We pick apples under contract for a growers' co-op, and for next season I want our own machine: a self-driven carrier that creeps along the row with two tethered picking drones and fills bulk bins as it goes. We'd build ten a year and run them ourselves. Each has to carry two standard ventilated bins, 1,200 x 1,000 x 580 mm, 30 kg empty, 6.7 kN for both when full, and a forklift must be able to swap them. A drone carries one apple at a time, up to 0.27 kg and 85 mm across, from 2 m up and 1.6 m out from the carrier's centre line. Fruit has to reach the bin unbruised.

The lanes leave us 2.25 m of width, the hail nets hang at 2.8 m, and our trailer takes 4 m of length and 750 kg with two empty bins. Loaded, it should do 4 km/h, climb 10 % on wet grass, keep all four wheels down with one of them on a 90 mm bump, and leave the row inside a 7 m turning radius. A shift is eight hours and there's no mains out there, though we can refuel. Keep the main supply at 48 V like the rest of our fleet. It stands out in rain and mud, but we only pick in the dry. Anyone must be able to stop it from any corner, and it must stop by itself for a person ahead of either end.

Aim for 60,000 euros each, parts and labour. We have an ordinary machine and fabrication shop with a few printers, and the usual outside suppliers for castings, mouldings, forgings, sheet work, heat treatment, coating, composites, upholstery and electronics.

The designer's answer:

**What the lane leaves me**

Two bins side by side are 2,000 mm wide, and two 200 mm tyres make that 2,400, which is over the lane. So the bins stand one behind the other, 1,000 across, and the machine is built round that line. I take 580 kg as the design mass with two empty bins. With 6.7 kN of full bins I reckon on 12.4 kN at the ground; that counts the empty bins twice, as a margin. The wheelbase is 2,850, with the near axle 1,350 and the steered far axle 1,500 from the middle. That puts 3.3 kN on each near wheel and 2.9 kN on each far one.

On a 10 % slope, with 8 % rolling drag on wet grass, the machine needs 0.18 x 12.4 = 2.2 kN, or 153 N m at each 550 mm wheel. Four 175 N m gearmotors cover that, and 48 rpm gives 5 km/h. A shaft and differential would have to cross the bins' way, so each motor sits in a drum inside its own wheel. The hub runs on two taper roller bearings on a hollow spindle, and the splined shaft passes through it, so the gearbox carries no vehicle weight. Spring brakes hold the wheels when power drops.

**Keeping four wheels down and steering them**

Skid steering would save a linkage. Dragging the tyres sideways takes about 0.6 x 12.4 kN x 2.85 m / 2 = 10.6 kN m. The drives' peak of 350 N m a wheel gives 5.1 kN x 0.775 m = 3.9, so it fails, and it would tear the grass. I steer the far wheels on 25 mm kingpins, joined by a tie rod. At 35° of lock a 4.5 kN screw actuator on a 165 mm arm still has a lever of 130 mm, or 585 N m. There the tie rod turns the other wheel up to 1.25 times as fast, so scrubbing both braked tyres asks 2.25 x 0.6 x 2.9 kN x 145 mm = 568. That is too close on a guessed grip: the wheels must roll while it steers, or the actuator must be stronger.

Springs would let the bins sway, and a rigid frame would lift a wheel. Instead the far axle, a U cut from 40 mm plate, rocks 4° each way on one 35 mm pin. Over a 1,550 track that follows 108 mm. The U passes under the far bin's way in and out. Two acetal pads take the yaw when one wheel is held back.

The pivot hangs beyond the last uprights. About 5.1 kN acts 375 mm out from the end bar's face, shared by two nose sills: 0.96 kN m each. A 50 x 50 x 5 tube (10.8 cm³) would stand at 88 MPa. With ±0.3 g of orchard shaking the range is 53 MPa, and a fillet-welded tube end is good for 36. A 90 x 50 x 5 tube on edge (26.8 cm³) gives 36 and 21 MPa, so the far sills, end bar and nose sills are all that section. The price is ground clearance.

At the near wheels the load stands 140 mm outside the upright's centre: 3.3 x 0.14 = 0.46 kN m. That is 99 MPa in a bare 40 x 40 x 3 tube, before any bump. So the 8 mm drive plate runs on as a tongue up the upright's face to 780 mm above the ground. Together they stand at about 21 MPa at the seams and 65 at the unwelded inner face.

**Two drones on 48 volts**

I estimate a drone at 3.3 kg. With an apple and half its hanging tether it needs about 38 N. Four 7 inch ducted rotors give 48 N continuously within the 20 A that the tether's supply allows. The apple hangs 0.7 m out, which loads the front pair to 27 N, so 13.4 N a rotor against the motors' 20. A laden drone draws 52 A at 24 V. Through 5 m of 4 mm² pair (0.044 ohm) that would lose 2.3 V, a tenth of the supply. I send 96 V up the tether instead: 14 A and 0.6 V. A small reserve pack aboard lands the drone if the tether goes dead.

A tensioned reel for each drone would need a drive and slip rings. At this price I leave it out: each tether climbs to a swivelling fairlead on a 40 mm mast and hangs in a free loop of about 2.6 m. Cost also settles the airframe. The plate and spars are routed phenolic laminate rather than carbon, and standing the spars on edge between plate and lid makes a closed box of it.

Picking takes up to 2.95 kW, or 24 kWh a shift. Batteries for that are five of 4.8 kWh, 220 kg in all. Even without generator and charger that adds 115 kg, most or all of what the 750 kg limit leaves me, and nothing in the row refills them. One such battery as a buffer, a 4 kW generator and a 3.3 kW charger do the job while there is fuel.

**From the tree to the bin**

A suction cup on a turning tube holds the apple and twists it off. Fingers would put more weight at the far end of the arm. The drone lays the fruit on one of two padded trays above the bins, which fall 5° to a slot with 108 mm clear. Below that, an apple drops about 540 mm into an empty bin: 0.27 x 9.81 x 0.54 = 1.4 J. A ridged foam cushion that yields at 60 kPa stops it in about 14 mm, and the ridge is 38 thick. A worm gearmotor winds four cords and raises the cushion as the bin fills. On a 16 mm winding radius its 1 N m lifts 62 N; plate and foam weigh about 15.

**Making ten a year**

No piece repays a mould or die. The frame is sawn S355 tube and laser-cut plate, welded in a jig and powder coated. Trays, deck and flaps are aluminium. Spindles, hubs and pins are turned, and the pins are hardened where they run in bushes. Ducts, bearing blocks, spools and fairleads are printed in nylon powder, since their curved walls need no tool that way. Foam is knife cut or routed. Motors, bearings, wheels, actuator, supply units and safety parts are bought, because a failed one must be replaceable in the season.

Wheel and steering cables are tied along the frame clear of the bins. The wheel cables enter the cabinet through split glands, so a drive comes out with its plug on. The frame is welded and coated first, then come axle, wheel drives, supply and bins, then deck, mast, trays and flaps, then the drones, and last the fairleads' caps and the cabinet's cover. A drone's lid comes off by twelve screws, and its arm then pulls out forward once one set screw is undone.

**Against the brief**

- Width: met, 2,020 mm over the flaps. Height: met, 2,532 over the antenna. Length: met, 3,552 with the wheels straight and about 3,610 at full lock.
- Mass: 580 kg by design, though a tally by groups comes nearer 660. Both are under 750; to be weighed.
- Two bins, 6.7 kN: met for sills and uprights on the sums above. Not shown for the axle: 2.9 x 0.775 = 2.2 kN m at its pivot, where a 50 mm hole is cut from 80 mm of depth, has to be worked out. The welds' fatigue life is to be tested. Fork exchange: met, with 67 mm to lift under the frame and 37 under the raised cushion, but the tray keeps the truck's mast off, so each bin takes two bites.
- Speed: met, 5 km/h. Slope: met by torque, 153 of 175 N m; the grip it needs, 0.18 of the weight, is to be tried on wet grass. Bump: met, 108 mm. Turning: met, about 6.3 m to the outermost corner.
- Payload: 38 of 48 N by thrust with the ducts open below; to be measured with guards under them. Reach: the tether lets the cup stand 1.77 m out at 2.21 m height; to be flown with both drones.
- Apple size: met, 108 mm of slot. Bruising: to be tested.
- Shift: met with refuelling, since the charger gives more than picking takes with the ducts open below; to be reckoned again with guards under them. 48 V main supply: met.
- Rain and mud: the drives, sensors and switches are sealed types. The generator, battery, cable reel, hoist motors and drones aren't specified so, and need rated types or covers before release; the whole is to be tested.
- Stopping: met by hand, with a button at each corner. By itself, not shown: the safety lidar at each end sees 4 m, and the loaded stop from 5 km/h down a wet slope must be measured against that, less the tray's overhang.
- People beside it: missed. Nothing watches the flanks, where a following wheel can run over someone standing beside the bins. Before release a safety scanner on each side, tried out among branches, must stop the drives too. Its place and field have to be worked out for a lane that leaves 115 mm beside the flaps, and the safety relay must get more inputs, since all five are taken.
- Cost: not costed; parts and shop hours must be priced against the 60,000 euros before release. The free tether loops, the laminate airframe and the absence of tooling serve it.

Some weak spots stay open. Lashing lugs hang 88 mm above the ground and the deep tubes 90, so sharp crests will ground it. I have to ask the buyer how high the lanes' crests are, and raise lugs and tubes to suit. With only 5° of fall, an apple on a flat side can stay put, and the handler sweeps it in and levels the heap. Whether one walks along is also for the buyer to say; without him the trays must fall more steeply, and the machine must level the heap itself. The ducts are open below, so people keep away while the drones fly. That is too little for a handler who works beside them, so his safety is missed: before release each duct must get a finger guard underneath, and the thrust left with it must be measured against the 38 N needed. The guard has to let the motor's leads in from below, and its drag costs current. With the current measured, the leads, the reserve pack and the charger, which has 0.35 kW in hand, must be reckoned again. The model doesn't yet have these guards or the side scanners.

design.py (build123d, millimetres) builds the pieces and their assembly, and ends with product, the parts list, where each made piece names the folder of its shop programs. Its other words: bodies: what moves as one, the first standing still; joins: how the copies of a body hold; joints: a tree, each at 0 in the pose drawn; stops: copies that meet at the end of a range; loops: pins that close a linkage; couples: gears, screws, belts and cables; rolls: how it runs on the floor; cables: drawn only; order: each copy with the way it comes from, and how far; show: about six seconds of the product at work; along: threaded on before the wire is fixed; carries: the load of its use; yearly: how many are made in a year; spec: the ratings, loads, sizes and flows of such a product; drives: what moves each axis; tools: tool points with their payload; balances: it walks, flies, swims or balances; harnesses: wires and cables with their ends, holds and runs, cut to length. Part 1 of 6:

FILE: design.py
"""Orchard carrier with two tethered fruit-picking drones."""
import math

from build123d import *


SIDES = (-1, 1)  # left, right; or near, far
PITCH = {3: 0.5, 4: 0.7, 5: 0.8, 6: 1, 8: 1.25, 10: 1.5, 12: 1.75, 16: 2, 20: 2.5}  # ISO 261 coarse threads
CLEAR = {3: 3.4, 4: 4.5, 5: 5.5, 6: 6.6, 8: 9, 10: 10.2, 12: 13}


def sin(angle):
    return math.sin(math.radians(angle))


def cos(angle):
    return math.cos(math.radians(angle))


def tan(angle):
    return math.tan(math.radians(angle))


def corners(x, y):
    return [(i * x, j * y) for j in SIDES for i in SIDES]


def circle_of(d, count, start=0):
    return [(d / 2 * cos(start + 360 * k / count), d / 2 * sin(start + 360 * k / count)) for k in range(count)]


# Frame: square and rectangular tubes to EN 10219
LOW_TUBE, POST_TUBE, BEAM_TUBE, TUBE_WALL, BEAM_WALL = 50, 40, 70, 3, 4
BED_Z = 180  # top of the low tubes
POST_H = 650  # leaves 67 over a bin's rim, to lift it out on forks
LOW_Z = BED_Z - LOW_TUBE / 2
POST_TOP = BED_Z + POST_H
RAIL_X, RAIL_Z, RAIL_TOP = 635, POST_TOP + POST_TUBE / 2, POST_TOP + POST_TUBE
BAY = 900  # pitch of the cross tubes
MID_Y, END_Y = BAY / 2, 1.5 * BAY
CROSSBAR_L, END_BAR_L = 2 * RAIL_X + POST_TUBE, 1330  # the crossbar butts on the near drive plates
FAR_POST_Y, TOP_RAIL_L = 1100, 2940  # the far uprights stand clear of the steered tyres
HEAVY_DEPTH, HEAVY_WALL = 90, 5  # of the tubes that carry the pivot beam
HEAVY_Z = BED_Z - HEAVY_DEPTH / 2
TUBE_CAP_PLAY, TUBE_CAP_DRAIN_D = 0.1, 6
OUTRIGGER_L, SILL_X = 1860, 435
BRACE_Z, BRACE_ANGLE, FAR_BRACE_ANGLE = 215, 37, 47
DECK_BAR_Y = 75
PLATE_T, HEAVY_T = 8, 12
LASHING_X = 570
TIE_BRIDGE = (24, 8, 3)
CONDUIT_D, CONDUIT_WALL, CONDUIT_HOLE, CONDUIT_L, CONDUIT_Y = 20, 2, 20.2, 1200, 498  # takes the 230 V lead through the sills
FRAME_TAP = 5  # M5 in the tubes' walls, for light fittings only
SLEEVE_D, SLEEVE_HOLE = 13, 13.2  # welded through a tube where a bolt clamps it
BIN_L, BIN_W, BIN_H, BIN_Y = 1200, 1000, 580, 630
BIN_FOOT, BIN_FOOT_H, BIN_WALL = 135, 80, 5
BIN_RAIL_X, BIN_RAIL_T, BIN_RAIL_NOTCH = (305, 560), 3, (490, 1080)
GUIDE, GUIDE_H, GUIDE_L, GUIDE_X, GUIDE_HOLE = 30, 50, 1270, 520, 18
LEAD_IN_L, LEAD_IN_ANGLE = 140, 15
CHOCK = (100, 50, 80)  # parts the two bins; higher than a bin can be lifted
LATCH_D, LATCH_THROW, LATCH_H, LATCH_TIP_X, LATCH_Y = 20, 90, 28, 450, 715  # spring bolts in front of a bin's middle feet
LATCH_BASE, LATCH_X, LATCH_WALL, LATCH_SCREWS = (150, 76, 5), 645, 6, corners(55, 27)
RAIL_SCREW_X, SILL_SCREW_Y = 330, 50 - END_Y
SHELF_X, SHELF_W, SHELF_T, SHELF_LIP = 750, 360, 3, 40
BATTERY_Z = BED_Z - 10  # the battery slides out under the cabinet

# Wheels; z of their pieces runs outward from the drive plate's face
TYRE_D, TYRE_W, TYRE_X, TREAD, LUGS = 550, 206, 775, 12, 20
RIM_D, RIM_W, RIM_T, DISC_T = 254, 150, 2.5, 4  # 10 inch rim
AXLE_Z = TYRE_D / 2
DRIVE_X = RAIL_X + POST_TUBE / 2 + PLATE_T
TYRE_MID = TYRE_X - DRIVE_X
DRUM_D, DRUM_BORE, DRUM_L, DRUM_PCD, DRIVE_PLATE_D = 180, 150, 125, 165, 190
TONGUE_TOP, TONGUE_TAPER, TONGUE_TIP, BLEND_R = POST_TOP - 50, 140, 20, 30  # of a near drive plate
HEEL_LAND, HEEL_FLARE, HEEL_DRAIN_D, TONGUE_PLAY = 6, 20, 8, 0.5
FLANGE_T, SPIGOT_L, PILOT_D = 10, 3, 50
SEAL_D, SEAL_OD, SEAL_W = 50, 72, 8  # DIN 3760
TAPER_D, TAPER_OD, TAPER_W, TAPER_CUP = 40, 68, 19, 14.5  # 32008
INNER_BEARING_Z, BEARING_GAP, SPINDLE_BORE, SPINDLE_END = 146, 4, 28, 199
NUT_Z = INNER_BEARING_Z + 2 * TAPER_W + BEARING_GAP
HUB_D, HUB_Z, HUB_END, WHEEL_PCD = 124, 136, 201, 100  # wheel face 4 x M12 on 100
CAP_T, CAP_BOSS_D, CAP_L = 10, 60, 34
DRUM_THREAD_L, WHEEL_THREAD_L, CAP_THREAD_L, SINK_D = 20, 25, 13, 2.24 * 6  # countersink for ISO 10642 M6
SHAFT_D, SPLINE_CORE, SPLINE_W, SPLINES = 25, 21, 5, 6  # ISO 14
DRAIN_D, DRAIN_Z, LEAD_HOLE = 6, 8, 36  # the motor's M23 plug passes the lead hole
GEARMOTOR_D, GEARMOTOR_PCD, LEAD_R = 140, 110, 54
ENCODER_Z, BRAKE_Z, MOTOR_Z, GEARBOX_Z = 3, 12, 30, 72
GEARBOX_FACE = DRUM_L - SPIGOT_L

# Rocking axle and steering
AXLE_Y, ROCK, STEER = 1500, 4, 35
PIVOT_Z, PIVOT_BEAM_Y, PIVOT_BEAM_L = BED_Z - BEAM_TUBE / 2, AXLE_Y - 105, 1096
AXLE_W, AXLE_T, AXLE_LEG, AXLE_TOP, KINGPIN_X = 1194, 40, 45, 367, 630
AXLE_BELLY, AXLE_CORNER, ROCK_STOP = 45, 12, (115, 40)
RUB_PAD, RUB_T, RUB_DROP, RUB_SHIM_T, RUB_PLAY = (70, 76), 8, 6, 1.5, 0.5  # the axle bears on these pads, in line with the sills, when a wheel is held back
RUB_SCREWS, RUB_WEAR = circle_of(24, 2), 1.5
RUB_STUB_L = AXLE_Y - PIVOT_BEAM_Y - (AXLE_T + BEAM_TUBE) / 2 - HEAVY_T - RUB_SHIM_T - RUB_T - RUB_PLAY
PIN_D, PIN_HEAD_D, PIN_HEAD_H, PIN_THREAD, PIN_THREAD_L = 25, 36, 6, 16, 27
PIN_FLAT, KEEPER = 15, (12, 30, PIN_HEAD_H)  # a welded keeper beside the head's flat stops the pin turning
KING_BOSS_D, KING_BOSS_L, KING_NIPPLE_Z, BUSH_OD, BUSH_L = 50, 120, 34, 28, 25
THRUST_OD, THRUST_H, SHIM_OD, SHIM_T = 42, 11, 35, 1.8  # 51105; the DIN 988 shim is chosen at assembly to leave the end play
LUG_T, LUG_R, END_PLAY, DUST_CORD = 16, 24, 0.2, 2.5
DUST_GAP = SHIM_T + END_PLAY  # at each end of the boss, shut by an O-ring
THRUST_SEAT, PIN_L = KING_BOSS_L + DUST_GAP - THRUST_H, KING_BOSS_L + 2 * (DUST_GAP + LUG_T)
PIVOT_D, PIVOT_HEAD_D, PIVOT_FLAT, PIVOT_THREAD, PIVOT_THREAD_L, PIVOT_WASHER_T = 35, 48, 20, 20, 36, 8
PIVOT_BOSS_D, PIVOT_BOSS_L, PIVOT_SLEEVE_L, PIVOT_NIPPLE_Z = 50, 96, BEAM_TUBE + 3, 66
PIVOT_BUSH_OD, PIVOT_BUSH_L, BUSH_FLANGE_D, BUSH_FLANGE = 39, 26, 47, 2
PIVOT_L = PIVOT_SLEEVE_L + PIVOT_BOSS_L + 2 * (BUSH_FLANGE + END_PLAY)  # spans turned faces only
STEER_POST_D, STEER_POST_L, KEY_HOLE, KNUCKLE_RIB_Z = 40, 160, 15, (234, 310)
DRUM_SCREW = DRUM_PCD / 2 * cos(45)
STEER_POST = ((KING_BOSS_D - STEER_POST_D) / 2, DRUM_SCREW)
ARM_Z, TIE_PIN, RAM_PIN, EYE_R = 150, (14, 112), (0, 165), 15  # pins from the kingpin: outward, along the row
TIE_D, TIE_THREAD_L, TIE_HOLE, ROD_END_L, BALL_W, TIE_GAP = 22, 28, 12.1, 54, 16, 34
RAM_SHUT, RAM_STROKE = 530, 200
RAM_MID = RAM_SHUT + RAM_STROKE / 2

# Trays; y of their pieces runs outward from the end wall, z from the mat's top
TRAY_Y, TRAY_Z, TRAY_SLOPE = 325, RAIL_TOP + 3, 5
TRAY_W, TRAY_L, WING_L, WING_ANGLE = 1000, 1440, 210, 60
WING = (TRAY_W / 2 + WING_L * cos(WING_ANGLE), WING_L * sin(WING_ANGLE))
TAPER = math.degrees(math.atan2(WING[0] - TRAY_W / 2, TRAY_L - WING[1]))
PAN_T, PAN_R, RIM_H, MAT_T = 1.5, 2, 70, 10
TRAY_TUBE, TRAY_WALL, TRAY_CORNER, TRAY_RIB_X, TRAY_ARM_L = 25, 2, 2.5, 450, 1560
TRAY_PITCH = 471
TRAY_BARS = [TRAY_L - TRAY_TUBE / 2 - TRAY_PITCH * k for k in (3, 2, 1, 0)]
PAN_Z = -MAT_T - PAN_T
OUTLET_W, OUTLET_L, OUTLET_Y = 720, 110, 85
WALL_T, WALL_H, WALL_R, LINER_T, WALL_LIP = 8, 196, 60, 12, 35
WALL_SCREWS, WALL_SCREW_Z = range(-420, 421, 140), 23
WEDGE_ANGLE, WEDGE_RISE, WEDGE_TOE = 50, 15, 2  # the floor's corners rise from a valley that leads into the outlet
PANEL_W, PANEL_L, PANEL_T, PANEL_R = 260, 1085, 9, 80
PANEL_SCREW_X, PANEL_SINK = (620, 750), 8.4
TAB_W, TAB_H, TAB_T, TAB_X = 40, 100, 6, 675
STRIP_W, STRIP_T, STRIP_X = 65, 3, 272
PAN_SCREW_X = STRIP_X  # the strips cover the screws
EDGING_D, SIDE_EDGING_D, EDGING_L, TRIM_D, TRIM_L, KNOB_D = 32, 26, 1120, 16, 1240, 95
MARKER_T, CODE_T = 0.05, 0.05  # self-adhesive film; from rest an apple rolls over a step of 0.15
LARGE_MARKER, MARKER, SMALL_MARKER = (410, 276), (255, 186), (200, 114)  # backing, code
PANEL_MARKERS = (225, 570, 915)
MARKER_CODES = dict(zip("ABCDEFGHIJKLMNO", (  # each place has its own; any two differ in four cells or more, however they are turned
    "1111 0000 0110 0111", "1111 1001 1001 1000", "1110 1110 0110 0011", "0011 1110 1010 1010", "1111 1011 1010 1010",
    "0011 0110 1110 0100", "1101 1000 1011 0011", "0010 0000 1111 0010", "0110 0111 0101 0001", "0010 0011 1011 1010",
    "1110 1000 0000 0001", "0001 0000 0111 0110", "0010 1011 1110 1000", "1011 1000 1100 0100", "0110 0000 0111 1111")))
LARGE_CODE, FAR_LARGE_CODE, SMALL_CODE = "1011 0000 1011 1111", "1111 1011 1000 0001", "1101 0101 0111 0001"
DROP_PAD, DROP_PAD_Y = (300, 190), 1165  # softer foam, let in flush
CHUTE_H, CHUTE_T, CHUTE_R = 40, 1, 15
CATCH_W, CATCH_L, CATCH_T, CATCH_Y, CATCH_Z = 800, 260, 3, 413, 300  # level and plumb under the chute, 7 over the empty bin's floor
CATCH_WINDOW, CATCH_WINDOW_PITCH = (150, 44), (170, 184)  # beside the strip that the fruit falls on
CUSHION_RIDGE, CUSHION_EDGE = 38, 15
HOIST = 500  # four cords draw the cushion up as the bin fills, and clear of its rim
CORD_D, CORD_X, CORD_GUIDE_D, SPOOL_D, SPOOL_W, SPOOL_PIN_Z = 2, 378, 10, 30, 24, 19
CORD_FALLS = [(s * (CORD_X + j * SPOOL_W / 4), 40 * j) for j in SIDES for s in SIDES]  # from the cushion's middle; two wind on each spool
WINCH_Y, WINCH_Z, WINCH_D, WINCH_BUSH_OD, WINCH_PLATE_T = 380, -51, 12, 14, 4
WINCH_SCREWS, WINCH_STUB_D = [(x, 9 * s) for x in (-25, 8) for s in SIDES], 6

# Deck, mast and flaps
DECK_W, DECK_L, DECK_T, DECK_LIP = 1200, 610, 3, 28
DECK_SCREW_X = 540
MAST, MAST_WALL, MAST_X, MAST_TOP = 40, 2, -45, 2510
MAST_CAP_T, COAX_HOLE, GROMMET_ROOM = 6, 16, 22  # the satellite antenna's lead runs down inside the mast
FOOT_W, FOOT_BOLTS = 110, 80
COLLAR_Z, COLLAR_T, COLLAR_EAR, SWIVEL_PLAY = 2150, 4, 40, 0.4
ARCH_R, ARCH_X, ARCH_D, ARCH_BORE = 90, 140, 21, 14  # of the tether's way over a fairlead, from its swivel
THROATS = [ARCH_X + s * ARCH_R for s in SIDES]
GRIP, GRIP_GAP, GRIP_SCREWS = (44, 16, 24), 0.8, [x + s * 16 for x in THROATS for s in SIDES]
MOUTH_L, MOUTH_R, MOUTH_WALL = 45, 85, 2.5  # 7.5 cable diameters or more
FAIRLEAD_TURNS = (-50, 112)
FLAP_W, FLAP_L, FLAP_T, FLAP_LIP, FLAP_DROOP, FLAP_SWING = 290, 1270, 2, 30, 8, 90
HINGE_X, HINGE_Z, HINGE_IN, HINGE_DOWN = 740, {-1: TRAY_Z + 55, 1: TRAY_Z + 170}, 20, 16
STAY_R, RIB_T, FLAP_POST_T, NYLON_T = 55, 4, 8, 1.6
GUARD_W, GUARD_L, GUARD_Y, GUARD_Z, GUARD_T, GUARD_SKIRT = 245, 640, -1300, 580, 4, 90
REEL_D, REEL_W, REEL_Y, REEL_Z = 300, 55, -1080, 535

# Supply
GENERATOR, GENERATOR_X, GENERATOR_FEET, BUFFER_H = (330, 580, 530), -740, (120, 220), 30
BATTERY, BATTERY_Y, BATTERY_STOP, STRAP_PITCH, STRAP_T = (260, 520, 220), -140, (20, 100), 300, 3
RETAINER, RETAINER_PITCH, RETAINER_SLOT = (48, 120), 80, 17  # bolted through slots, so that a battery 4 over or under size slides in and is held
ISOLATOR, ISOLATOR_Z, ISOLATOR_SCREWS = (110, 70, 70), 330, 126
STRAP_W, FOAM_T, FOAM_GAP = 30, 6, 4  # pads and gasket are squeezed by a third
CHARGER, CHARGER_Y = (260, 170, 110), 290
GENERATOR_EARTH, CHARGER_EARTH, EARTH_STUDS = (-80, GENERATOR[1] / 2, 80), (CHARGER[0] / 2, -60, 35), [(-80, 385), (155, CHARGER_Y + 75)]

# Cabinet; x of its pieces runs along the row, y up and z outward from the back
CABINET_L, CABINET_H, CABINET_D, CABINET_T, CABINET_X, CABINET_Z = 1020, 380, 206, 1.5, 760, POST_TOP - 172
COVER_LIP, COVER_PLAY, SEAL_RIM_W, SEAL_RIM_T = 28, 1.5, 11, 3
COVER_SCREW_X, COVER_SCREW_Y, COVER_LUG_W, COVER_LUG_T = 250, CABINET_H / 2 + 9, 20, 6
BACKPLATE_T, CABINET_BOLT_Y, EAR, EAR_T = 6, 140, 7, 3
PRECHARGER, PRECHARGER_POLES, PRECHARGER_COIL_IN = (80, 16, 30), 32, 15  # its leads leave its top
UNITS = {  # middle and size
    "near drives": ((-340, -100), (170, 120, 80)), "far drives": ((340, -100), (170, 120, 80)),
    "traction contactor": ((-205, -115), (56, 70, 80)), "tether contactor": ((35, -115), (56, 70, 80)),
    "fuses": ((-85, -122), (140, 76, 80)), "outlets": ((160, -100), (140, 120, 80)),
    "computer": ((-205, 40), (140, 100, 55)), "relay": ((65, 30), (45, 90, 70)), "converter": ((250, 40), (56, 90, 35)),
    "traction precharger": ((-205, -45), PRECHARGER), "tether precharger": ((0, -45), PRECHARGER)}
GLAND_Y = 135
SPLIT_GLANDS = {name: (x, GLAND_Y) for name, x in (  # M40; they open, so that wheel drives and tethers come out with their plugs
    ("wheel 2", -370), ("wheel 1", -310), ("wheel 3", 310), ("wheel 4", 370), ("tether 1", 160), ("tether 2", 215))}
GLANDS = {"plus": (-110, -45), "minus": (-60, -45)}  # M20
SMALL_GLANDS = {"steering": (408, 90), **{name: (x, GLAND_Y) for name, x in (  # M16
    ("satellite", -135), ("hoist 1", -85), ("lamp", -50), ("hoist 2", -15), ("sensor 1", 18), ("stop 1", 50), ("stop 2", 82), ("sensor 2", 114), ("interlock", 262))}}
CARRIER_BOARD, CARRIER_BOARD_R, CARRIER_BOARD_AT, CARRIER_HOLES, BOARD_T, STANDOFF_H = (120, 80), 3, (-45, 35), (54, 34), 1.6, 10
ANTENNAS = [(-455, 100), (-455, 135)]
RESET_AT, RESET_HOLE = (415, 160), 22.3
LAMP_L, LAMP_FEET = 560, 400
STOP_Y, STOP_SCREWS, SENSOR_SCREWS = 1410, 84, 110  # a stop button faces outward at each corner

# Drones; x of their pieces runs along the arm from the middle of the rotors, z up from the plate's underside
DRONE_AT, DRONE_YAW = [(1110, -1400, 2170), (-70, 1600, 1925)], [4, 0]
DROP_AT = [(450, -1150, 1210), (-350, 1150, 1210)]  # where each hovers to lay its fruit down
BODY_L, BODY_W, BODY_R, BODY_X = 600, 570, 135, -20
BUMPER_W, BUMPER_H, BUMPER_R, BUMPER_Z, REBATE = 42, 70, 30, -6, 8
SEAM_W, LACING_PITCH = 6, 40  # the seam is as wide as its cutter
BASE_T, BASE_HOLE, LID_T = 2, 3.2, 1
LID_Z = BUMPER_Z + BUMPER_H
ROTOR_PITCH, DUCT_BORE, DUCT_WALL, DUCT_H, FLARE_R = 240, 182, 1.2, 74, 28
DUCT_PCD, SEAT_D, SEAT_T, MOTOR_PCD, LID_HOLE = 196, 38, 3, 16, 193
LID_SCREW_R, LID_BRACKETS, LID_BOSS_H = 124, (-45, 45, 135), 12  # from each rotor
LID_WINDOW, LID_WINDOW_X = (22, 50), -258
SPAR_T, SPAR_H, SPAR_ARCH_H = 1.5, 61.5, 26
OUTER_SPAR, OUTER_SPAR_L, INNER_SPAR, INNER_SPAR_L = 212.5, 420, 64, 88  # their inner faces from the middle, and their lengths
PROP_D, PROP_HUB_H, OUTRUNNER_H = 178, 7, 20.5
PLASTIC_PILOT = 2.3  # for 2.9 tapping screws
ARM_D, ARM_BORE, ARM_HOLE, ARM_HEIGHT, ARM_FROM, ARM_TO = 15, 13, 21, 42, -236, 590
BEARING_OD, BEARING_W = 24, 5  # 6802
FRONT_BEARING_D, FRONT_BEARING_OD = 17, 26  # 6803
JOURNAL_L, JOURNAL_SPIGOT, JOURNAL_BORE, DIMPLE_D, DIMPLE_DEPTH = 56, 20, 8, 3.1, 1.3
ARM_SEAL_OD, ARM_SEAL_W = 26, 7  # DIN 3760
BLOCK_T, REAR_BLOCK_X, FRONT_BLOCK_X, BLOCK_SCREW_Y = 10, -190, 200, 19  # outer faces
GEAR_MODULE, GEAR_TEETH, GEAR_W, GEAR_HUB_L, BACKLASH = 1, 25, 6, 7, 0.1
ARM_GEAR_BORE, ARM_GEAR_HUB, SHOULDER_D, TWIST_SHAFT_D, MOTOR_GEAR_HUB = ARM_D + 0.05, 22, 17.8, 4, 11
GEAR_CENTRES = GEAR_MODULE * GEAR_TEETH
MANIFOLD_X, MANIFOLD_L = -222, 30
NOSE_L, NOSE_SOCKET, NOSE_D = 56, 32, (20, 34)
CUP_THREAD, CUP_PITCH, CUP_CORE, NOSE_PORT, CUP_L = 9.73, 0.907, 8.8, 12, 49  # G1/8
NOSE_END = ARM_TO - NOSE_SOCKET + NOSE_L
LEG_D, LEG_L, LEGS = 16, 45, [(-240, -170), (-240, 170), (205, -185), (205, 185)]
CAMERA, CAMERAS, CAMERA_SCREW, DAMPER_T = (110, 24, 24), [(25, -228, 0), (224, 0, 90)], 24, 6
MARKER_CAMERA_X, MARKER_CAMERA_D, MARKER_CAMERA_H, MARKER_CAMERA_PCD = -256, 38, 24, 28
FLIGHT_BOARD, FLIGHT_BOARD_R, FLIGHT_HOLES, FLIGHT_POST_H = 84, 5, 35, 7
ESC, ESC_HOLES = (42, 42, 9), 15.25  # 30.5 stack pattern
STACK_Y, STACK_SCREW, CONVERTER, PROCESSOR = -132, 50, (54, 112, 38), (48, 112, 24)
RESERVE, RESERVE_Y, PUMP_AT, VALVE_AT = (35, 76, 40), 165, (-250, 120), (-250, -95)
RESERVE_STRAP_Y = RESERVE_Y + 10
BRIDGE_SCREW, BRIDGE_T, TETHER_Z, TETHER_D, SIGNAL_D = 42, 10, -26, 11, 6
RELIEF_THREAD_L, RELIEF_GRIP, RELIEF_L, RELIEF_NUT_H = 15, 15, 80, 5  # of the tether's gland
WIRE_HOLES, RESERVE_HOLE, RESERVE_HOLE_D = [(-10, 58), (-14, -212)], (12, 78), 28  # the pack's XT90 plug, 23.3 over its corners, passes
GUARD_RIB_D, GUARD_RIB_REACH, GUARD_RIB_R, NET_Z, NET_W, NET_PITCH = 2, 262, 8, 86, 480, 8
GUARD_HUB_D, GUARD_SOCKET, GUARD_FOOT_T = 36, 8, 1.5

# Nets of the boards' sockets, from pin 1
SUPPLY_LINK, SERIAL_LINK, CAN_LINK = ["+24V", "GND"], ["TX", "RX", "GND"], ["CAN_H", "CAN_L", "GND"]
LAMP_LINK, RELAY_LINK = ["VIN", "LAMP"], ["VIN", "GND", "ENABLE", "SAFE"]
HOIST_LINKS = [[f"HOIST{k}_A", f"HOIST{k}_B", "+3V3", "GND", f"ENC{k}_A", f"ENC{k}_B"] for k in (1, 2)]
ROTOR_LINK = ["+24V", "GND", "ROTOR1", "ROTOR2", "ROTOR3", "ROTOR4", "CURRENT"]
TWIST_LINK = ["TWIST_A", "TWIST_B", "+3V3", "GND", "ENC_A", "ENC_B"]
PROCESSOR_LINK = [*SERIAL_LINK, "ON_RESERVE"]
PUMP_LINK, VALVE_LINK = ["+12V", "PUMP"], ["+12V", "VALVE", "+3V3", "GND", "VACUUM"]

UP = (Align.CENTER, Align.CENTER, Align.MIN)
DOWN = (Align.CENTER, Align.CENTER, Align.MAX)
X, Y, Z = Vector(1, 0, 0), Vector(0, 1, 0), Vector(0, 0, 1)


# Features that many pieces share

def aim(point, way, across=None):
    """The place at a point whose z is the given way."""
    return Location(Plane(origin=point, x_dir=across, z_dir=way))


def outline(points, radius=0, plane=Plane.XY):
    with BuildSketch(plane) as sketch:
        with BuildLine():
            Polyline(*points, close=True)
        make_face()
        if radius:
            fillet(sketch.vertices(), radius)
    return sketch.sketch


def turned(profile):
    """Revolves a profile of (radius, z)."""
    revolve(outline(profile, plane=Plane.XZ), Axis.Z)


def sleeve_profile(bore, outside, start, end, edge=0.5):
    a, b = bore / 2, outside / 2
    return [(a + edge, start), (b - edge, start), (b, start + edge), (b, end - edge), (b - edge, end), (a + edge, end), (a, end - edge), (a, start + edge)]


def ring(bore, outside, start, end):
    turned([(bore / 2, start), (outside / 2, start), (outside / 2, end), (bore / 2, end)])


def boss(point, way, d, length, mode=Mode.ADD):
    with Locations(aim(point, way)):
        Cylinder(d / 2, length, align=UP, mode=mode)


def bore(point, way, d, depth):
    boss(point, way, d, depth, Mode.SUBTRACT)


def block(point, size, mode=Mode.ADD):
    """A box that stands on the point."""
    with Locations(point):
        Box(*size, align=UP, mode=mode)


def slab(length, width, radius, start, end, middle=(0, 0), mode=Mode.ADD):
    with BuildSketch(Plane.XY.offset(start)) as sketch:
        with Locations(middle):
            RectangleRounded(length, width, radius)
    extrude(sketch.sketch, end - start, mode=mode)


def holes(points, d):
    """Through holes along z."""
    with Locations(*points):
        Cylinder(d / 2, 1000, mode=Mode.SUBTRACT)


def tapped(point, way, d, depth):
    """A blind thread, its core hole three pitches deeper and the drill's point."""
    core, deep = (d - PITCH[d]) / 2, depth + 3 * PITCH[d]
    profile = outline([(0, 0), (d / 2, 0), (d / 2, depth), (core, depth), (core, deep), (0, deep + core / tan(59))], plane=Plane.XZ)
    revolve(aim(point, way) * profile, Axis(point, way), mode=Mode.SUBTRACT)


def hexagon(flats, start, end, mode=Mode.ADD):
    with BuildSketch(Plane.XY.offset(start)) as sketch:
        RegularPolygon(flats / 2, 6, major_radius=False)
    extrude(sketch.sketch, end - start, mode=mode)


def mitred(points, distance, closed=False):
    """The polyline that runs at a distance to the left of the given one."""
    points = [Vector(*p) for p in points]
    lefts = [Z.cross(b - a).normalized() for a, b in zip(points, points[1:] + points[:closed])]
    before, after = ([lefts[-1], *lefts], lefts) if closed else ([lefts[0], *lefts], [*lefts, lefts[-1]])
    return [p + (a + b) * (distance / (1 + a.dot(b))) for p, a, b in zip(points, before, after)]


def bent_section(points, thickness, radius, plane=Plane.XY):
    """The section of a sheet that lies to the left of a polyline and is bent at its corners."""
    right, left = [Vector(*p) for p in points], mitred(points, thickness)
    with BuildSketch(plane) as sketch:
        with BuildLine():
            Polyline(*right, *left[::-1], close=True)
        make_face()
        for k in range(1, len(points) - 1):
            turns_left = (right[k] - right[k - 1]).cross(right[k + 1] - right[k]).Z > 0
            for corner, inside in ((left[k], turns_left), (right[k], not turns_left)):
                fillet(sketch.vertices().sort_by_distance(corner)[0], radius if inside else radius + thickness)
    return sketch.sketch


def folded(points, thickness, radius, length):
    """A sheet of one section in x and z, centred along y."""
    extrude(bent_section(points, thickness, radius, Plane.XZ), length / 2, both=True)


def flange(a, b, height, thickness, radius, relief=0):
    """A lip bent up from the edge a to b of a flat whose outline runs anticlockwise."""
    a, b = Vector(*a), Vector(*b)
    along = (b - a).normalized()
    with BuildSketch(Plane(origin=a + along * relief, x_dir=along.cross(Z), z_dir=-along)) as section:
        with Locations((0, radius + thickness)):
            Circle(radius + thickness)
            Circle(radius, mode=Mode.SUBTRACT)
        Rectangle(radius + thickness, radius + thickness, align=Align.MIN, mode=Mode.INTERSECT)
        with Locations((radius, radius + thickness)):
            Rectangle(thickness, height - radius - thickness, align=Align.MIN)
    extrude(section.sketch, (b - a).length - 2 * relief, dir=along)


def box_tube(width, depth, wall, length, top=(), across=(), corner=None):
    """A tube centred along x; top: holes (x, d) in its upper wall; across: holes (x, d) through both sides, half its width under the top."""
    corner = corner or 2 * wall
    with BuildSketch(Plane.YZ) as section:
        RectangleRounded(width, depth, corner)
        RectangleRounded(width - 2 * wall, depth - 2 * wall, corner - wall, mode=Mode.SUBTRACT)
    extrude(section.sketch, length / 2, both=True)
    for x, d in top:
        bore((x, 0, depth / 2), -Z, d, 2 * wall)
    for x, d in across:
        bore((x, -width / 2, (depth - width) / 2), Y, d, width)


def square_tube(side, wall, length, **features):
    box_tube(side, side, wall, length, **features)


def pair(x, d):
    return [(-x, d), (x, d)]


# Frame

def make_crossbar():
    with BuildPart() as bar:
        square_tube(LOW_TUBE, TUBE_WALL, CROSSBAR_L)
    return bar.part


def make_outrigger():
    with BuildPart() as bar:
        square_tube(LOW_TUBE, TUBE_WALL, OUTRIGGER_L, top=pair(RAIL_SCREW_X, FRAME_TAP) + pair(GUIDE_X + GUIDE_HOLE, FRAME_TAP))
    return bar.part


def make_end_bar():
    with BuildPart() as bar:
        box_tube(LOW_TUBE, HEAVY_DEPTH, HEAVY_WALL, END_BAR_L, top=pair(RAIL_SCREW_X, FRAME_TAP))
    return bar.part


def make_sill():
    with BuildPart() as sill:
        square_tube(LOW_TUBE, TUBE_WALL, BAY - LOW_TUBE, top=[(SILL_SCREW_Y + BAY, FRAME_TAP)])  # also vents the weld
    return sill.part


FAR_SILL_Y = (MID_Y + FAR_POST_Y) / 2
NOSE_FROM, NOSE_TO = FAR_POST_Y + LOW_TUBE / 2, PIVOT_BEAM_Y - BEAM_TUBE / 2


def make_far_sill():
    with BuildPart() as sill:
        box_tube(LOW_TUBE, HEAVY_DEPTH, HEAVY_WALL, FAR_POST_Y - MID_Y - LOW_TUBE, across=[(CONDUIT_Y - FAR_SILL_Y, CONDUIT_HOLE)])
    return sill.part


def make_nose_sill():
    with BuildPart() as sill:
        box_tube(LOW_TUBE, HEAVY_DEPTH, HEAVY_WALL, NOSE_TO - NOSE_FROM)
    return sill.part


def make_tube_cap():
    """Welded flush into the end of a deep tube; y up. It shuts a sill below the cross tube, and props the end bar under an upright."""
    wide, high = (size - 2 * (HEAVY_WALL + TUBE_CAP_PLAY) for size in (LOW_TUBE, HEAVY_DEPTH))
    with BuildPart() as cap:
        slab(wide, high, HEAVY_WALL, 0, BEAM_WALL)
        holes([(0, 1.5 * TUBE_CAP_DRAIN_D - high / 2)], TUBE_CAP_DRAIN_D)  # vents and drains the tube
    return cap.part


def make_conduit():
    with BuildPart() as conduit:
        ring(CONDUIT_D - 2 * CONDUIT_WALL, CONDUIT_D, 0, CONDUIT_L)
    return conduit.part


def make_upright():
    with BuildPart() as post:
        square_tube(POST_TUBE, TUBE_WALL, POST_H)
    return post.part


def make_cabinet_post():
    with BuildPart() as post:
        square_tube(POST_TUBE, TUBE_WALL, POST_H, across=[(CABINET_Z - BED_Z - POST_H / 2 + s * CABINET_BOLT_Y, SLEEVE_HOLE) for s in SIDES])
        for s in SIDES:
            bore((ISOLATOR_Z - BED_Z - POST_H / 2 + s * ISOLATOR_SCREWS / 2, POST_TUBE / 2, 0), -Y, FRAME_TAP, 2 * TUBE_WALL)
    return post.part


def make_post_sleeve():
    with BuildPart() as sleeve:
        ring(CLEAR[8], SLEEVE_D, 0, POST_TUBE)
    return sleeve.part


STOP_HOLES = [middle + offset for middle, offset in corners(STOP_Y, STOP_SCREWS / 2)]


def make_top_rail():
    with BuildPart() as rail:
        square_tube(POST_TUBE, TUBE_WALL, TOP_RAIL_L, top=pair(LAMP_FEET / 2, FRAME_TAP))
        for x in STOP_HOLES:
            bore((x, POST_TUBE / 2, 0), -Y, FRAME_TAP, 2 * TUBE_WALL)
    return rail.part


def make_top_bar():
    with BuildPart() as bar:
        square_tube(POST_TUBE, TUBE_WALL, 2 * RAIL_X - POST_TUBE, top=pair(SENSOR_SCREWS / 2, FRAME_TAP))
    return bar.part


def make_deck_bar():
    with BuildPart() as bar:
        square_tube(POST_TUBE, TUBE_WALL, 2 * RAIL_X - POST_TUBE, top=pair(DECK_SCREW_X, FRAME_TAP))
    return bar.part


def brace_length(angle):
    return (POST_TOP - BRACE_Z) / sin(angle)


def brace(angle):
    length = brace_length(angle)
    with BuildPart() as tube:
        square_tube(POST_TUBE, TUBE_WALL, length + 4 * POST_TUBE)
        split(bisect_by=Plane((-length / 2, 0, 0), z_dir=(cos(angle), -sin(angle), 0)))
        split(bisect_by=Plane((length / 2, 0, 0), z_dir=(-sin(angle), -cos(angle), 0)))
    return tube.part


def make_brace():
    return brace(BRACE_ANGLE)


def make_far_brace():
    return brace(FAR_BRACE_ANGLE)


def make_pivot_beam():
    with BuildPart() as beam:
        square_tube(BEAM_TUBE, BEAM_WALL, PIVOT_BEAM_L, top=pair(RAIL_SCREW_X, FRAME_TAP), across=[(0, PIVOT_BOSS_D)])
    return beam.part


def make_beam_cap():
    """Shuts the pivot beam's end, and props it under the rock stop."""
    with BuildPart() as cap:
        slab(BEAM_TUBE - BEAM_WALL, BEAM_TUBE - BEAM_WALL, 1.5 * BEAM_WALL, 0, BEAM_WALL)
    return cap.part


def make_lashing_lug():
    with BuildPart() as lug:
        slab(LOW_TUBE + 26, LOW_TUBE + 50, 12, 0, PLATE_T, middle=(0, -17))
        slab(LOW_TUBE + 0.2, LOW_TUBE + 0.2, 2 * TUBE_WALL, 0, PLATE_T, mode=Mode.SUBTRACT)
        holes([(0, -46)], 20)
    return lug.part


def make_tie_bridge():
    """Stands on its two feet along x; a cable is tied to its back."""
    long, high, thick = TIE_BRIDGE
    with BuildPart() as bridge:
        with BuildSketch() as sheet:
            Rectangle(long, high, align=(Align.CENTER, Align.MIN))
            Rectangle(long / 2, high / 2, align=(Align.CENTER, Align.MIN), mode=Mode.SUBTRACT)
            fillet(sheet.vertices().filter_by_position(Axis.Y, 1, high), 1.5)
        extrude(amount=thick)
    return bridge.part


def drive_holes():
    holes(circle_of(DRUM_PCD, 4, 45), CLEAR[8])
    holes([(LEAD_R, 0)], LEAD_HOLE)


def make_drive_plate():
    with BuildPart() as plate:
        Cylinder(DRIVE_PLATE_D / 2, PLATE_T, align=UP)
        drive_holes()
    return plate.part


def make_near_drive_plate():
    """y up from the axle. Its heel shuts the crossbar's end, and its tongue doubles the upright as far up as the wheel's load bends it."""
    heel, sole, top = LOW_TUBE / 2 + HEEL_LAND, BED_Z - LOW_TUBE - HEEL_LAND - AXLE_Z, TONGUE_TOP - AXLE_Z
    half = [(heel, sole), (heel - sole * tan(HEEL_FLARE), 0), (POST_TUBE / 2, 0), (POST_TUBE / 2, top - TONGUE_TAPER), (TONGUE_TIP / 2, top)]
    with BuildPart() as plate:
        with BuildSketch() as sheet:
            Circle(DRIVE_PLATE_D / 2)
            Polygon(*half, *[(-x, y) for x, y in reversed(half)], align=None)
            fillet([v for v in sheet.vertices() if 1 < abs(v.Y) < DRIVE_PLATE_D / 2], BLEND_R)
            levels = sheet.vertices().group_by(Axis.Y)
            fillet(levels[0] + levels[-1], PLATE_T)
        extrude(amount=PLATE_T)
        drive_holes()
        holes([(0, sole + HEEL_LAND + TUBE_WALL + HEEL_DRAIN_D / 2)], HEEL_DRAIN_D)  # vents and drains the crossbar
    return plate.part


def make_tray_tab():
    with BuildPart() as tab:
        slab(TAB_W, TAB_H, 3, 0, TAB_T, middle=(0, 12 - TAB_H / 2))
        holes([(0, 0)], CLEAR[8])
    return tab.part


def flap_post(side):
    """x outward and y up from the flap's hinge."""
    rail, foot, top = RAIL_X + POST_TUBE / 2 - HINGE_X, POST_TOP - HINGE_Z[side], RAIL_TOP - HINGE_Z[side]
    with BuildPart() as post:
        extrude(outline([(rail, foot), (14, foot), (14, 0), (-12, 0), (-12, -38), (rail, top)]), FLAP_POST_T, dir=Z)
        boss((1, 0, 0), Z, 26, FLAP_POST_T)
        holes([(0, 0)], 8.2)
        holes([(0, -STAY_R)], 8)  # M8 for the knob
    return post.part


def make_low_flap_post():
    return flap_post(-1)


def make_high_flap_post():
    return flap_post(1)


def make_mast_pad():
    with BuildPart() as pad:
        slab(FOOT_W, 2 * DECK_BAR_Y - POST_TUBE, 3, 0, HEAVY_T)
        holes(corners(FOOT_BOLTS / 2, FOOT_BOLTS / 2), 8)  # M8
        holes([(0, 0)], GROMMET_ROOM)
    return pad.part


def shelf():
    """Lies lips down on the carrier."""
    folded([(-SHELF_W / 2, SHELF_LIP), (-SHELF_W / 2, 0), (SHELF_W / 2, 0), (SHELF_W / 2, SHELF_LIP)], SHELF_T, 4, BAY - LOW_TUBE)


def make_generator_shelf():
    with BuildPart() as sheet:
        shelf()
        holes([(x + SHELF_X + GENERATOR_X, y) for x, y in corners(*GENERATOR_FEET)], CLEAR[8])
        slab(150, 340, 20, 0, SHELF_T, mode=Mode.SUBTRACT)  # cooling air and oil drain
    return sheet.part


STRAP_BOLT_X = (BATTERY[0] + RETAINER[0]) / 2
STRAP_BOLTS = [(x, y + BATTERY_Y) for x, y in corners(STRAP_BOLT_X, STRAP_PITCH / 2)]
RETAINER_PLACES = [Pos(0, BATTERY_Y) * Rot(0, 0, 90 * k) * Pos((BATTERY[k] + RETAINER[0]) / 2, 0) for k in (0, 1)]
RETAINER_BOLTS = [tuple((at * Pos(0, s * RETAINER_PITCH / 2)).position)[:2] for at in RETAINER_PLACES for s in SIDES]


def ears(size, middle=(0, 0)):
    """The two screws of a boxed unit."""
    return [(middle[0] + s * (size[0] / 2 - 8), middle[1] - s * (size[1] / 2 + EAR)) for s in SIDES]


def make_battery_shelf():
    with BuildPart() as sheet:
        shelf()
        holes([(x, -y) for x, y in STRAP_BOLTS + RETAINER_BOLTS], CLEAR[8])
        holes([(x, -y) for x, y in ears(CHARGER, (0, CHARGER_Y))], FRAME_TAP)
    return sheet.part


def make_battery_stop():
    with BuildPart() as stop:
        slab(*BATTERY_STOP, 3, 0, PLATE_T, middle=(BATTERY_STOP[0] / 2, 0))
    return stop.part


def make_battery_retainer():
    with BuildPart() as retainer:
        with BuildSketch():
            RectangleRounded(*RETAINER, 3)
            with GridLocations(0, RETAINER_PITCH, 1, 2):
                SlotOverall(RETAINER_SLOT, CLEAR[8], mode=Mode.SUBTRACT)
        extrude(amount=PLATE_T)
    return retainer.part


def make_battery_strap():
    """Lies legs down on the battery."""
    half, high, toe = BATTERY[0] / 2 + STRAP_T + 3, BATTERY[2] + FOAM_GAP, STRAP_BOLT_X + 15
    with BuildPart() as strap:
        folded([(-toe, high), (-half, high), (-half, 0), (half, 0), (half, high), (toe, high)], STRAP_T, 4, STRAP_W)
        holes([(s * STRAP_BOLT_X, 0) for s in SIDES], CLEAR[8])
    return strap.part


def make_strap_pad():
    with BuildPart() as pad:
        slab(BATTERY[0] - 20, STRAP_W, 3, 0, FOAM_T)
    return pad.part


def make_bin_chock():
    long, wide, high = CHOCK
    with BuildPart() as chock:
        with BuildSketch(Plane.YZ):
            RectangleRounded(wide, high, BEAM_WALL + 1)
            RectangleRounded(wide - 2 * BEAM_WALL, high - 2 * BEAM_WALL, 1, mode=Mode.SUBTRACT)
        extrude(amount=long / 2, both=True)
    return chock.part


RAIL_SCREWS = [(SILL_X, SILL_SCREW_Y), *[(RAIL_SCREW_X, y) for y in (-MID_Y, MID_Y, FAR_POST_Y, PIVOT_BEAM_Y)]]


def make_bin_rail():
    (inner, outer), (narrow, notch), near, far = BIN_RAIL_X, BIN_RAIL_NOTCH, LOW_TUBE / 2 - END_Y, PIVOT_BEAM_Y + LOW_TUBE / 2
    with BuildPart() as rail:
        extrude(outline([(inner, near), (outer, near), (outer, notch), (narrow, notch + 80), (narrow, far), (inner, far)], 5), BIN_RAIL_T, dir=Z)
        holes([*RAIL_SCREWS, *[(GUIDE_X + GUIDE_HOLE, s * MID_Y) for s in SIDES]], CLEAR[5])
        with BuildSketch():
            with Locations((outer - 28, near + 280)), GridLocations(0, 45, 1, 12):
                SlotOverall(34, 6)  # grip slots for the raised tread
        extrude(amount=BIN_RAIL_T, mode=Mode.SUBTRACT)
    return rail.part


def make_bin_guide():
    with BuildPart() as guide:
        extrude(outline([(0, 0), (GUIDE, 0), (GUIDE, 3), (3, 3), (3, GUIDE_H), (0, GUIDE_H)], plane=Plane.YZ), GUIDE_L / 2, both=True)
        holes([(s * MID_Y, GUIDE_HOLE) for s in SIDES], CLEAR[5])
    return guide.part


LEAD_IN_Y = GUIDE_L / 2 + 2


def make_guide_lead_in():
    """Flares the end of a guide; x from the guide, y up from the rail. The spring bolt passes through it."""
    with BuildPart() as lead:
        extrude(outline([(0, 0), (LEAD_IN_L, 0), (LEAD_IN_L, GUIDE_H), (0, GUIDE_H)], 3), PLATE_T, dir=Z)
        holes([((LATCH_Y - LEAD_IN_Y) / cos(LEAD_IN_ANGLE), LATCH_H - BIN_RAIL_T)], LATCH_D + 6)
    return lead.part


def make_latch_bracket():
    """Welded to the sill's side, under the rail; x outward from the middle of the spring bolt's base."""
    inner, outer, half = SILL_X + LOW_TUBE / 2 - LATCH_X, LATCH_BASE[0] / 2, LATCH_BASE[1] / 2 + 2
    with BuildPart() as bracket:
        extrude(outline([(inner, -half), (outer, -half), (outer, half), (inner, half)], 3), LUG_T, dir=Z)
        holes(LATCH_SCREWS, 8)  # M8
    return bracket.part


REEL_SCREWS = [REEL_Y - 20, REEL_Y + 20]

def make_wheel_guard():
    """Over the right near tyre; its skirt carries the cable reel."""
    with BuildPart() as guard:
        folded([(0, 50), (0, 0), (GUARD_W, 0), (GUARD_W, -GUARD_SKIRT)], GUARD_T, 4, GUARD_L)
        block((GUARD_W, REEL_Y - GUARD_Y - 100 - GUARD_L / 2, -GUARD_SKIRT), (8, GUARD_L, 2 * GUARD_SKIRT), Mode.SUBTRACT)
        block((0, -END_Y - GUARD_Y, 0), (2 * PLATE_T, POST_TUBE + 2 * TONGUE_PLAY, GUARD_SKIRT), Mode.SUBTRACT)  # notch for the drive plate's tongue
        for y in REEL_SCREWS:
            bore((GUARD_W, y - GUARD_Y, REEL_Z - GUARD_Z), X, CLEAR[8], GUARD_T)
    return guard.part


# Rocking axle and steering

LEG_IN = AXLE_W / 2 - AXLE_LEG


def make_axle_beam():
    """x and y from the pivot. Its back falls away by the rocking angle, so that it never rises into the bin's way."""
    back, high = BEAM_TUBE / 2, AXLE_TOP - PIVOT_Z
    half = [(AXLE_W / 2, -AXLE_BELLY), (AXLE_W / 2, high), (LEG_IN, high), (LEG_IN, back - LEG_IN * tan(ROCK)), (PIVOT_BOSS_D / 2, back)]
    with BuildPart() as beam:
        extrude(outline([*half, *[(-x, y) for x, y in reversed(half)]], AXLE_CORNER), AXLE_T, dir=Z)
        holes([(0, 0)], PIVOT_BOSS_D)
    return beam.part


def make_pad_stub():
    with BuildPart() as stub:
        square_tube(LOW_TUBE, HEAVY_WALL, RUB_STUB_L)
    return stub.part


def rubbing_layer(thickness, hole):
    """x across the row and y up from the pivot's height."""
    slab(*RUB_PAD, 6, 0, thickness, middle=(0, -RUB_DROP))
    holes(RUB_SCREWS, hole)


def make_pad_plate():
    with BuildPart() as plate:
        rubbing_layer(HEAVY_T, 6)  # M6
    return plate.part


def make_pad_shim():
    """Its gauge is chosen at assembly to leave the axle its play."""
    with BuildPart() as shim:
        rubbing_layer(RUB_SHIM_T, CLEAR[6])
    return shim.part


def make_rubbing_pad():
    with BuildPart() as pad:
        rubbing_layer(RUB_T, CLEAR[6])
        countersunk(RUB_SCREWS, RUB_T, RUB_WEAR)
    return pad.part


def make_rock_stop():
    """Welded inside a leg of the axle; comes down on the pivot beam's end."""
    with BuildPart() as stop:
        slab(*ROCK_STOP, 3, 0, LUG_T)
    return stop.part


def make_kingpin_lug():
    reach = KINGPIN_X - AXLE_W / 2
    with BuildPart() as lug:
        Cylinder(LUG_R, LUG_T, align=UP)
        block((-reach / 2, 0, 0), (reach, AXLE_T, LUG_T))
        holes([(0, 0)], PIN_D)
    return lug.part


def pin_profile(d, length, head, thread, thread_l):
    r, end = d / 2 - 0.025, -length - thread_l  # runs in the bushes
    return [(0, end), (thread / 2 - 1.5, end), (thread / 2, end + 1.5), (thread / 2, -length), (r - 1, -length), (r, 1 - length),
            (r, 0), (head / 2, 0), (head / 2, PIN_HEAD_H - 1), (head / 2 - 1, PIN_HEAD_H), (0, PIN_HEAD_H)]


RECESS_R = THRUST_OD / 2 + 0.1
KING_BOSS = [*sleeve_profile(BUSH_OD, KING_BOSS_D, 0, KING_BOSS_L, 0.8)[:5], (RECESS_R + 0.3, KING_BOSS_L), (RECESS_R, KING_BOSS_L - 0.3), (RECESS_R, THRUST_SEAT),
             (BUSH_OD / 2 + 0.8, THRUST_SEAT), (BUSH_OD / 2, THRUST_SEAT - 0.8), (BUSH_OD / 2, 0.8)]
PIVOT_BOSS = sleeve_profile(PIVOT_BUSH_OD, PIVOT_BOSS_D - 0.2, 0, PIVOT_BOSS_L, 0.8)
PIVOT_SLEEVE = sleeve_profile(PIVOT_D, PIVOT_BOSS_D - 0.2, 0, PIVOT_SLEEVE_L, 0.8)
KINGPIN, PIVOT_PIN = pin_profile(PIN_D, PIN_L, PIN_HEAD_D, PIN_THREAD, PIN_THREAD_L), pin_profile(PIVOT_D, PIVOT_L, PIVOT_HEAD_D, PIVOT_THREAD, PIVOT_THREAD_L)
PIN_RELIEF, PIVOT_RELIEF = (13, -PIN_L - 3, -PIN_L), (16.4, -PIVOT_L - 4, -PIVOT_L)  # diameter, from, to


def relief(d, start, end):
    revolve(outline([(d / 2, start), (d / 2 + 5, start), (d / 2 + 5, end), (d / 2, end)], plane=Plane.XZ), Axis.Z, mode=Mode.SUBTRACT)


def make_kingpin_boss():
    with BuildPart() as sleeve:
        turned(KING_BOSS)
        bore((0, 0, KING_NIPPLE_Z), X, 6, KING_BOSS_D)  # M6 for the grease nipple, between the bushes
    return sleeve.part


def make_pivot_boss():
    with BuildPart() as sleeve:
        turned(PIVOT_BOSS)
        bore((0, 0, PIVOT_NIPPLE_Z), X, 6, PIVOT_BOSS_D)  # M6 for the grease nipple, between the bushes
    return sleeve.part


def make_pivot_sleeve():
    with BuildPart() as sleeve:
        turned(PIVOT_SLEEVE)
    return sleeve.part


def headed_pin(profile, groove, flat):
    with BuildPart() as pin:
        turned(profile)
        relief(*groove)
        block((-2 * flat, 0, 0), (2 * flat, 4 * flat, PIN_HEAD_H), Mode.SUBTRACT)
    return pin.part


def make_kingpin():
    return headed_pin(KINGPIN, PIN_RELIEF, PIN_FLAT)


def make_pivot_pin():
    return headed_pin(PIVOT_PIN, PIVOT_RELIEF, PIVOT_FLAT)


def make_pin_keeper():
    with BuildPart() as keeper:
        slab(*KEEPER[:2], 2, 0, KEEPER[2], middle=(-PIN_FLAT - 0.4 - KEEPER[0] / 2, 0))
    return keeper.part


def make_steering_post():
    """Brings the steering torque up from the arm, which lies below the bin's way; one drum screw goes in through it."""
    with BuildPart() as post:
        Cylinder(STEER_POST_D / 2, STEER_POST_L, align=UP)
        bore((-STEER_POST_D / 2, 0, AXLE_Z - DRUM_SCREW - ARM_Z - HEAVY_T), X, KEY_HOLE, STEER_POST_D)
    return post.part


def make_knuckle_rib():
    """Ties the steering post to the kingpin's boss and the drive plate."""
    with BuildPart() as rib:
        extrude(outline([(-12, 15), (KING_BOSS_D / 2, 15), (KING_BOSS_D / 2, 45), (-12, 50)]), HEAVY_T, dir=Z)
        holes([(0, 0)], KING_BOSS_D + 0.2)
        holes([STEER_POST], STEER_POST_D + 0.2)
    return rib.part


def make_steering_arm():
    (x, y), r = STEER_POST, STEER_POST_D / 2 + 6
    with BuildPart() as arm:
        extrude(outline([(x - r, y), (x + r, y), (x + r, TIE_PIN[1] + 8), (EYE_R, RAM_PIN[1] - 20), (EYE_R, RAM_PIN[1]), (-EYE_R, RAM_PIN[1])]), HEAVY_T, dir=Z)
        boss(STEER_POST, Z, 2 * r, HEAVY_T)
        boss(RAM_PIN, Z, 2 * EYE_R, HEAVY_T)
        holes([TIE_PIN, RAM_PIN], TIE_HOLE)
    return arm.part


def make_ram_bracket():
    reach = RAM_PIN[1] - AXLE_T / 2
    with BuildPart() as bracket:
        extrude(outline([(-EYE_R * cos(25), -EYE_R * sin(25)), (70, -reach), (190, -reach), (EYE_R * cos(45), EYE_R * sin(45))]), HEAVY_T, dir=Z)
        Cylinder(EYE_R, HEAVY_T, align=UP)
        holes([(0, 0)], TIE_HOLE)
    return bracket.part


TIE_X = KINGPIN_X + TIE_PIN[0]
TIE_L = 2 * (TIE_X - TIE_GAP)


def make_tie_rod():
    with BuildPart() as rod:
        boss((-TIE_L / 2, 0, 0), X, TIE_D, TIE_L)
        for s in SIDES:
            tapped((s * TIE_L / 2, 0, 0), X * -s, 12, TIE_THREAD_L)
    return rod.part


# Wheel drives: a full-floating hub round a gearmotor

DRUM = [*sleeve_profile(DRUM_BORE - 2, DRUM_D, 0, DRUM_L)[:5], (DRUM_BORE / 2 + 0.5, DRUM_L), (DRUM_BORE / 2, DRUM_L - 0.5), (DRUM_BORE / 2, GEARBOX_FACE - 2),
        (DRUM_BORE / 2 - 1, GEARBOX_FACE - 3), (DRUM_BORE / 2 - 1, 0.5)]
FLANGE_FACE = DRUM_L + FLANGE_T
SPIGOT_R, SEAT_R = DRUM_BORE / 2 - 0.03, TAPER_D / 2
SPINDLE = [(PILOT_D / 2 + 0.5, GEARBOX_FACE), (SPIGOT_R - 0.5, GEARBOX_FACE), (SPIGOT_R, GEARBOX_FACE + 0.5), (SPIGOT_R, DRUM_L), (DRUM_D / 2, DRUM_L),
           (DRUM_D / 2, FLANGE_FACE), (SEAL_D / 2, FLANGE_FACE), (SEAL_D / 2, INNER_BEARING_Z - 1), (SEAL_D / 2 - 0.5, INNER_BEARING_Z), (SEAT_R, INNER_BEARING_Z),
           (SEAT_R, SPINDLE_END - 1), (SEAT_R - 1, SPINDLE_END), (SPINDLE_BORE / 2, SPINDLE_END), (SPINDLE_BORE / 2, DRUM_L + 1), (PILOT_D / 2, DRUM_L + 1),
           (PILOT_D / 2, GEARBOX_FACE + 0.5)]
CUP_BACKS = INNER_BEARING_Z + TAPER_W, NUT_Z - TAPER_W
CUP_SEAT_R = TAPER_OD / 2 - 0.04  # T7 for a turning outer ring in aluminium
HUB = [(SEAL_OD / 2 + 0.5, HUB_Z), (HUB_D / 2 - 1, HUB_Z), (HUB_D / 2, HUB_Z + 1), (HUB_D / 2, HUB_END - 1), (HUB_D / 2 - 1, HUB_END), (TAPER_OD / 2 + 0.5, HUB_END),
       (CUP_SEAT_R, HUB_END - 0.5), (CUP_SEAT_R, CUP_BACKS[1]), (30, CUP_BACKS[1]), (30, CUP_BACKS[0]), (CUP_SEAT_R, CUP_BACKS[0]),
       (CUP_SEAT_R, HUB_Z + SEAL_W), (SEAL_OD / 2, HUB_Z + SEAL_W), (SEAL_OD / 2, HUB_Z + 0.5)]
CAP_FACE, CAP_END, CAP_PILOT_R = HUB_END + CAP_T, HUB_END + CAP_L, CUP_SEAT_R - 0.03
CAP_GROOVE = (CAP_BOSS_D - 1.4, CAP_END - 13, CAP_END - 10)  # for the hub cap's bead
DRIVE_CAP = [(SPLINE_CORE / 2 + 0.5, HUB_END - 1.5), (CAP_PILOT_R - 0.5, HUB_END - 1.5), (CAP_PILOT_R, HUB_END - 1), (CAP_PILOT_R, HUB_END), (HUB_D / 2, HUB_END),
             (HUB_D / 2, CAP_FACE), (CAP_BOSS_D / 2, CAP_FACE), (CAP_BOSS_D / 2, CAP_END - 2), (CAP_BOSS_D / 2 - 2, CAP_END), (SPLINE_CORE / 2, CAP_END), (SPLINE_CORE / 2, HUB_END - 1)]
SPLINE_WAYS = [tuple(Vector(x, y).rotate(Axis.Z, 360 * k / SPLINES))[:2] for k in range(SPLINES)
               for x, y in ((SHAFT_D / 2, -SPLINE_W / 2), (SHAFT_D / 2, SPLINE_W / 2), (SPLINE_W / 2 / tan(180 / SPLINES), SPLINE_W / 2))]


def countersunk(points, top, sunk=0):
    with Locations(*[(x, y, top) for x, y in points]):
        CounterSinkHole(CLEAR[6] / 2, SINK_D / 2 + sunk, counter_sink_angle=90)


def make_drum():
    with BuildPart() as drum:
        turned(DRUM)
        bore((0, 0, DRAIN_Z), X, DRAIN_D, DRUM_D)  # fitted at the bottom
        for x, y in circle_of(DRUM_PCD, 4, 45):
            tapped((x, y, 0), Z, 8, DRUM_THREAD_L)
            tapped((x, y, DRUM_L), -Z, 8, DRUM_THREAD_L)
    return drum.part


def make_spindle():
    with BuildPart() as spindle:
        turned(SPINDLE)  # M40 x 1.5 beyond the bearings
        holes(circle_of(DRUM_PCD, 4, 45), CLEAR[8])
        countersunk(circle_of(GEARMOTOR_PCD, 4), FLANGE_FACE)
    return spindle.part


def make_hub():
    with BuildPart() as hub:
        turned(HUB)
        for x, y in circle_of(WHEEL_PCD, 4):
            tapped((x, y, HUB_END), -Z, 12, WHEEL_THREAD_L)
        for x, y in circle_of(WHEEL_PCD, 2, 45):
            tapped((x, y, HUB_END), -Z, 6, CAP_THREAD_L)
    return hub.part


def make_drive_cap():
    with BuildPart() as cap:
        turned(DRIVE_CAP)
        relief(*CAP_GROOVE)
        extrude(outline(SPLINE_WAYS), CAP_END, dir=Z, mode=Mode.SUBTRACT)
        holes(circle_of(WHEEL_PCD, 4), CLEAR[12])
        countersunk(circle_of(WHEEL_PCD, 2, 45), CAP_FACE)
    return cap.part


# Trays

TRAY_OUTLINE = [(-TRAY_W / 2, 0), (TRAY_W / 2, 0), WING, (TRAY_W / 2, TRAY_L), (-TRAY_W / 2, TRAY_L), (-WING[0], WING[1])]
PAN_SCREWS = [(s * PAN_SCREW_X, y) for y in TRAY_BARS for s in SIDES]
SHEET_PILOT = 3.3  # for 4.2 tapping screws


def make_tray_bar():
    with BuildPart() as bar:
        square_tube(TRAY_TUBE, TRAY_WALL, TRAY_W, top=pair(PAN_SCREW_X, SHEET_PILOT), corner=TRAY_CORNER)
    return bar.part


def make_tray_arm():
    with BuildPart() as bar:
        square_tube(TRAY_TUBE, TRAY_WALL, TRAY_ARM_L, top=[h for x in (PAN_SCREW_X, *PANEL_SCREW_X) for h in pair(x, SHEET_PILOT)], across=pair(TAB_X, SLEEVE_HOLE), corner=TRAY_CORNER)
    return bar.part


def make_tray_sleeve():
    with BuildPart() as sleeve:
        ring(CLEAR[8], SLEEVE_D, 0, TRAY_TUBE)
    return sleeve.part


def make_tray_rib():
    with BuildPart() as bar:
        square_tube(TRAY_TUBE, TRAY_WALL, TRAY_PITCH - TRAY_TUBE, corner=TRAY_CORNER)
    return bar.part


def tray_floor(inset, thickness):
    """The floor inside the rims, round where the end wall bends, with the outlet."""
    points = mitred(TRAY_OUTLINE, inset, closed=True)
    with BuildSketch() as floor:
        Polygon(*points, align=None)
        fillet(floor.vertices().group_by(Axis.Y)[0], WALL_R)
        with Locations((0, OUTLET_Y)):
            RectangleRounded(OUTLET_W, OUTLET_L, CHUTE_R + CHUTE_T, mode=Mode.SUBTRACT)
    extrude(floor.sketch, thickness)
    return points


def make_tray_pan():
    with BuildPart() as pan:
        edge = tray_floor(PAN_R + PAN_T, PAN_T)
        holes(PAN_SCREWS, CLEAR[4])
        for k in (2, 3, 4):
            flange(edge[k], edge[k + 1], RIM_H, PAN_T, PAN_R)
        flange(edge[0], edge[1], WALL_LIP, PAN_T, PAN_R, relief=WALL_R * tan(WING_ANGLE / 2) + 5)
        for x in WALL_SCREWS:
            bore((x, 0, WALL_SCREW_Z), Y, SHEET_PILOT, PAN_T)
    return pan.part
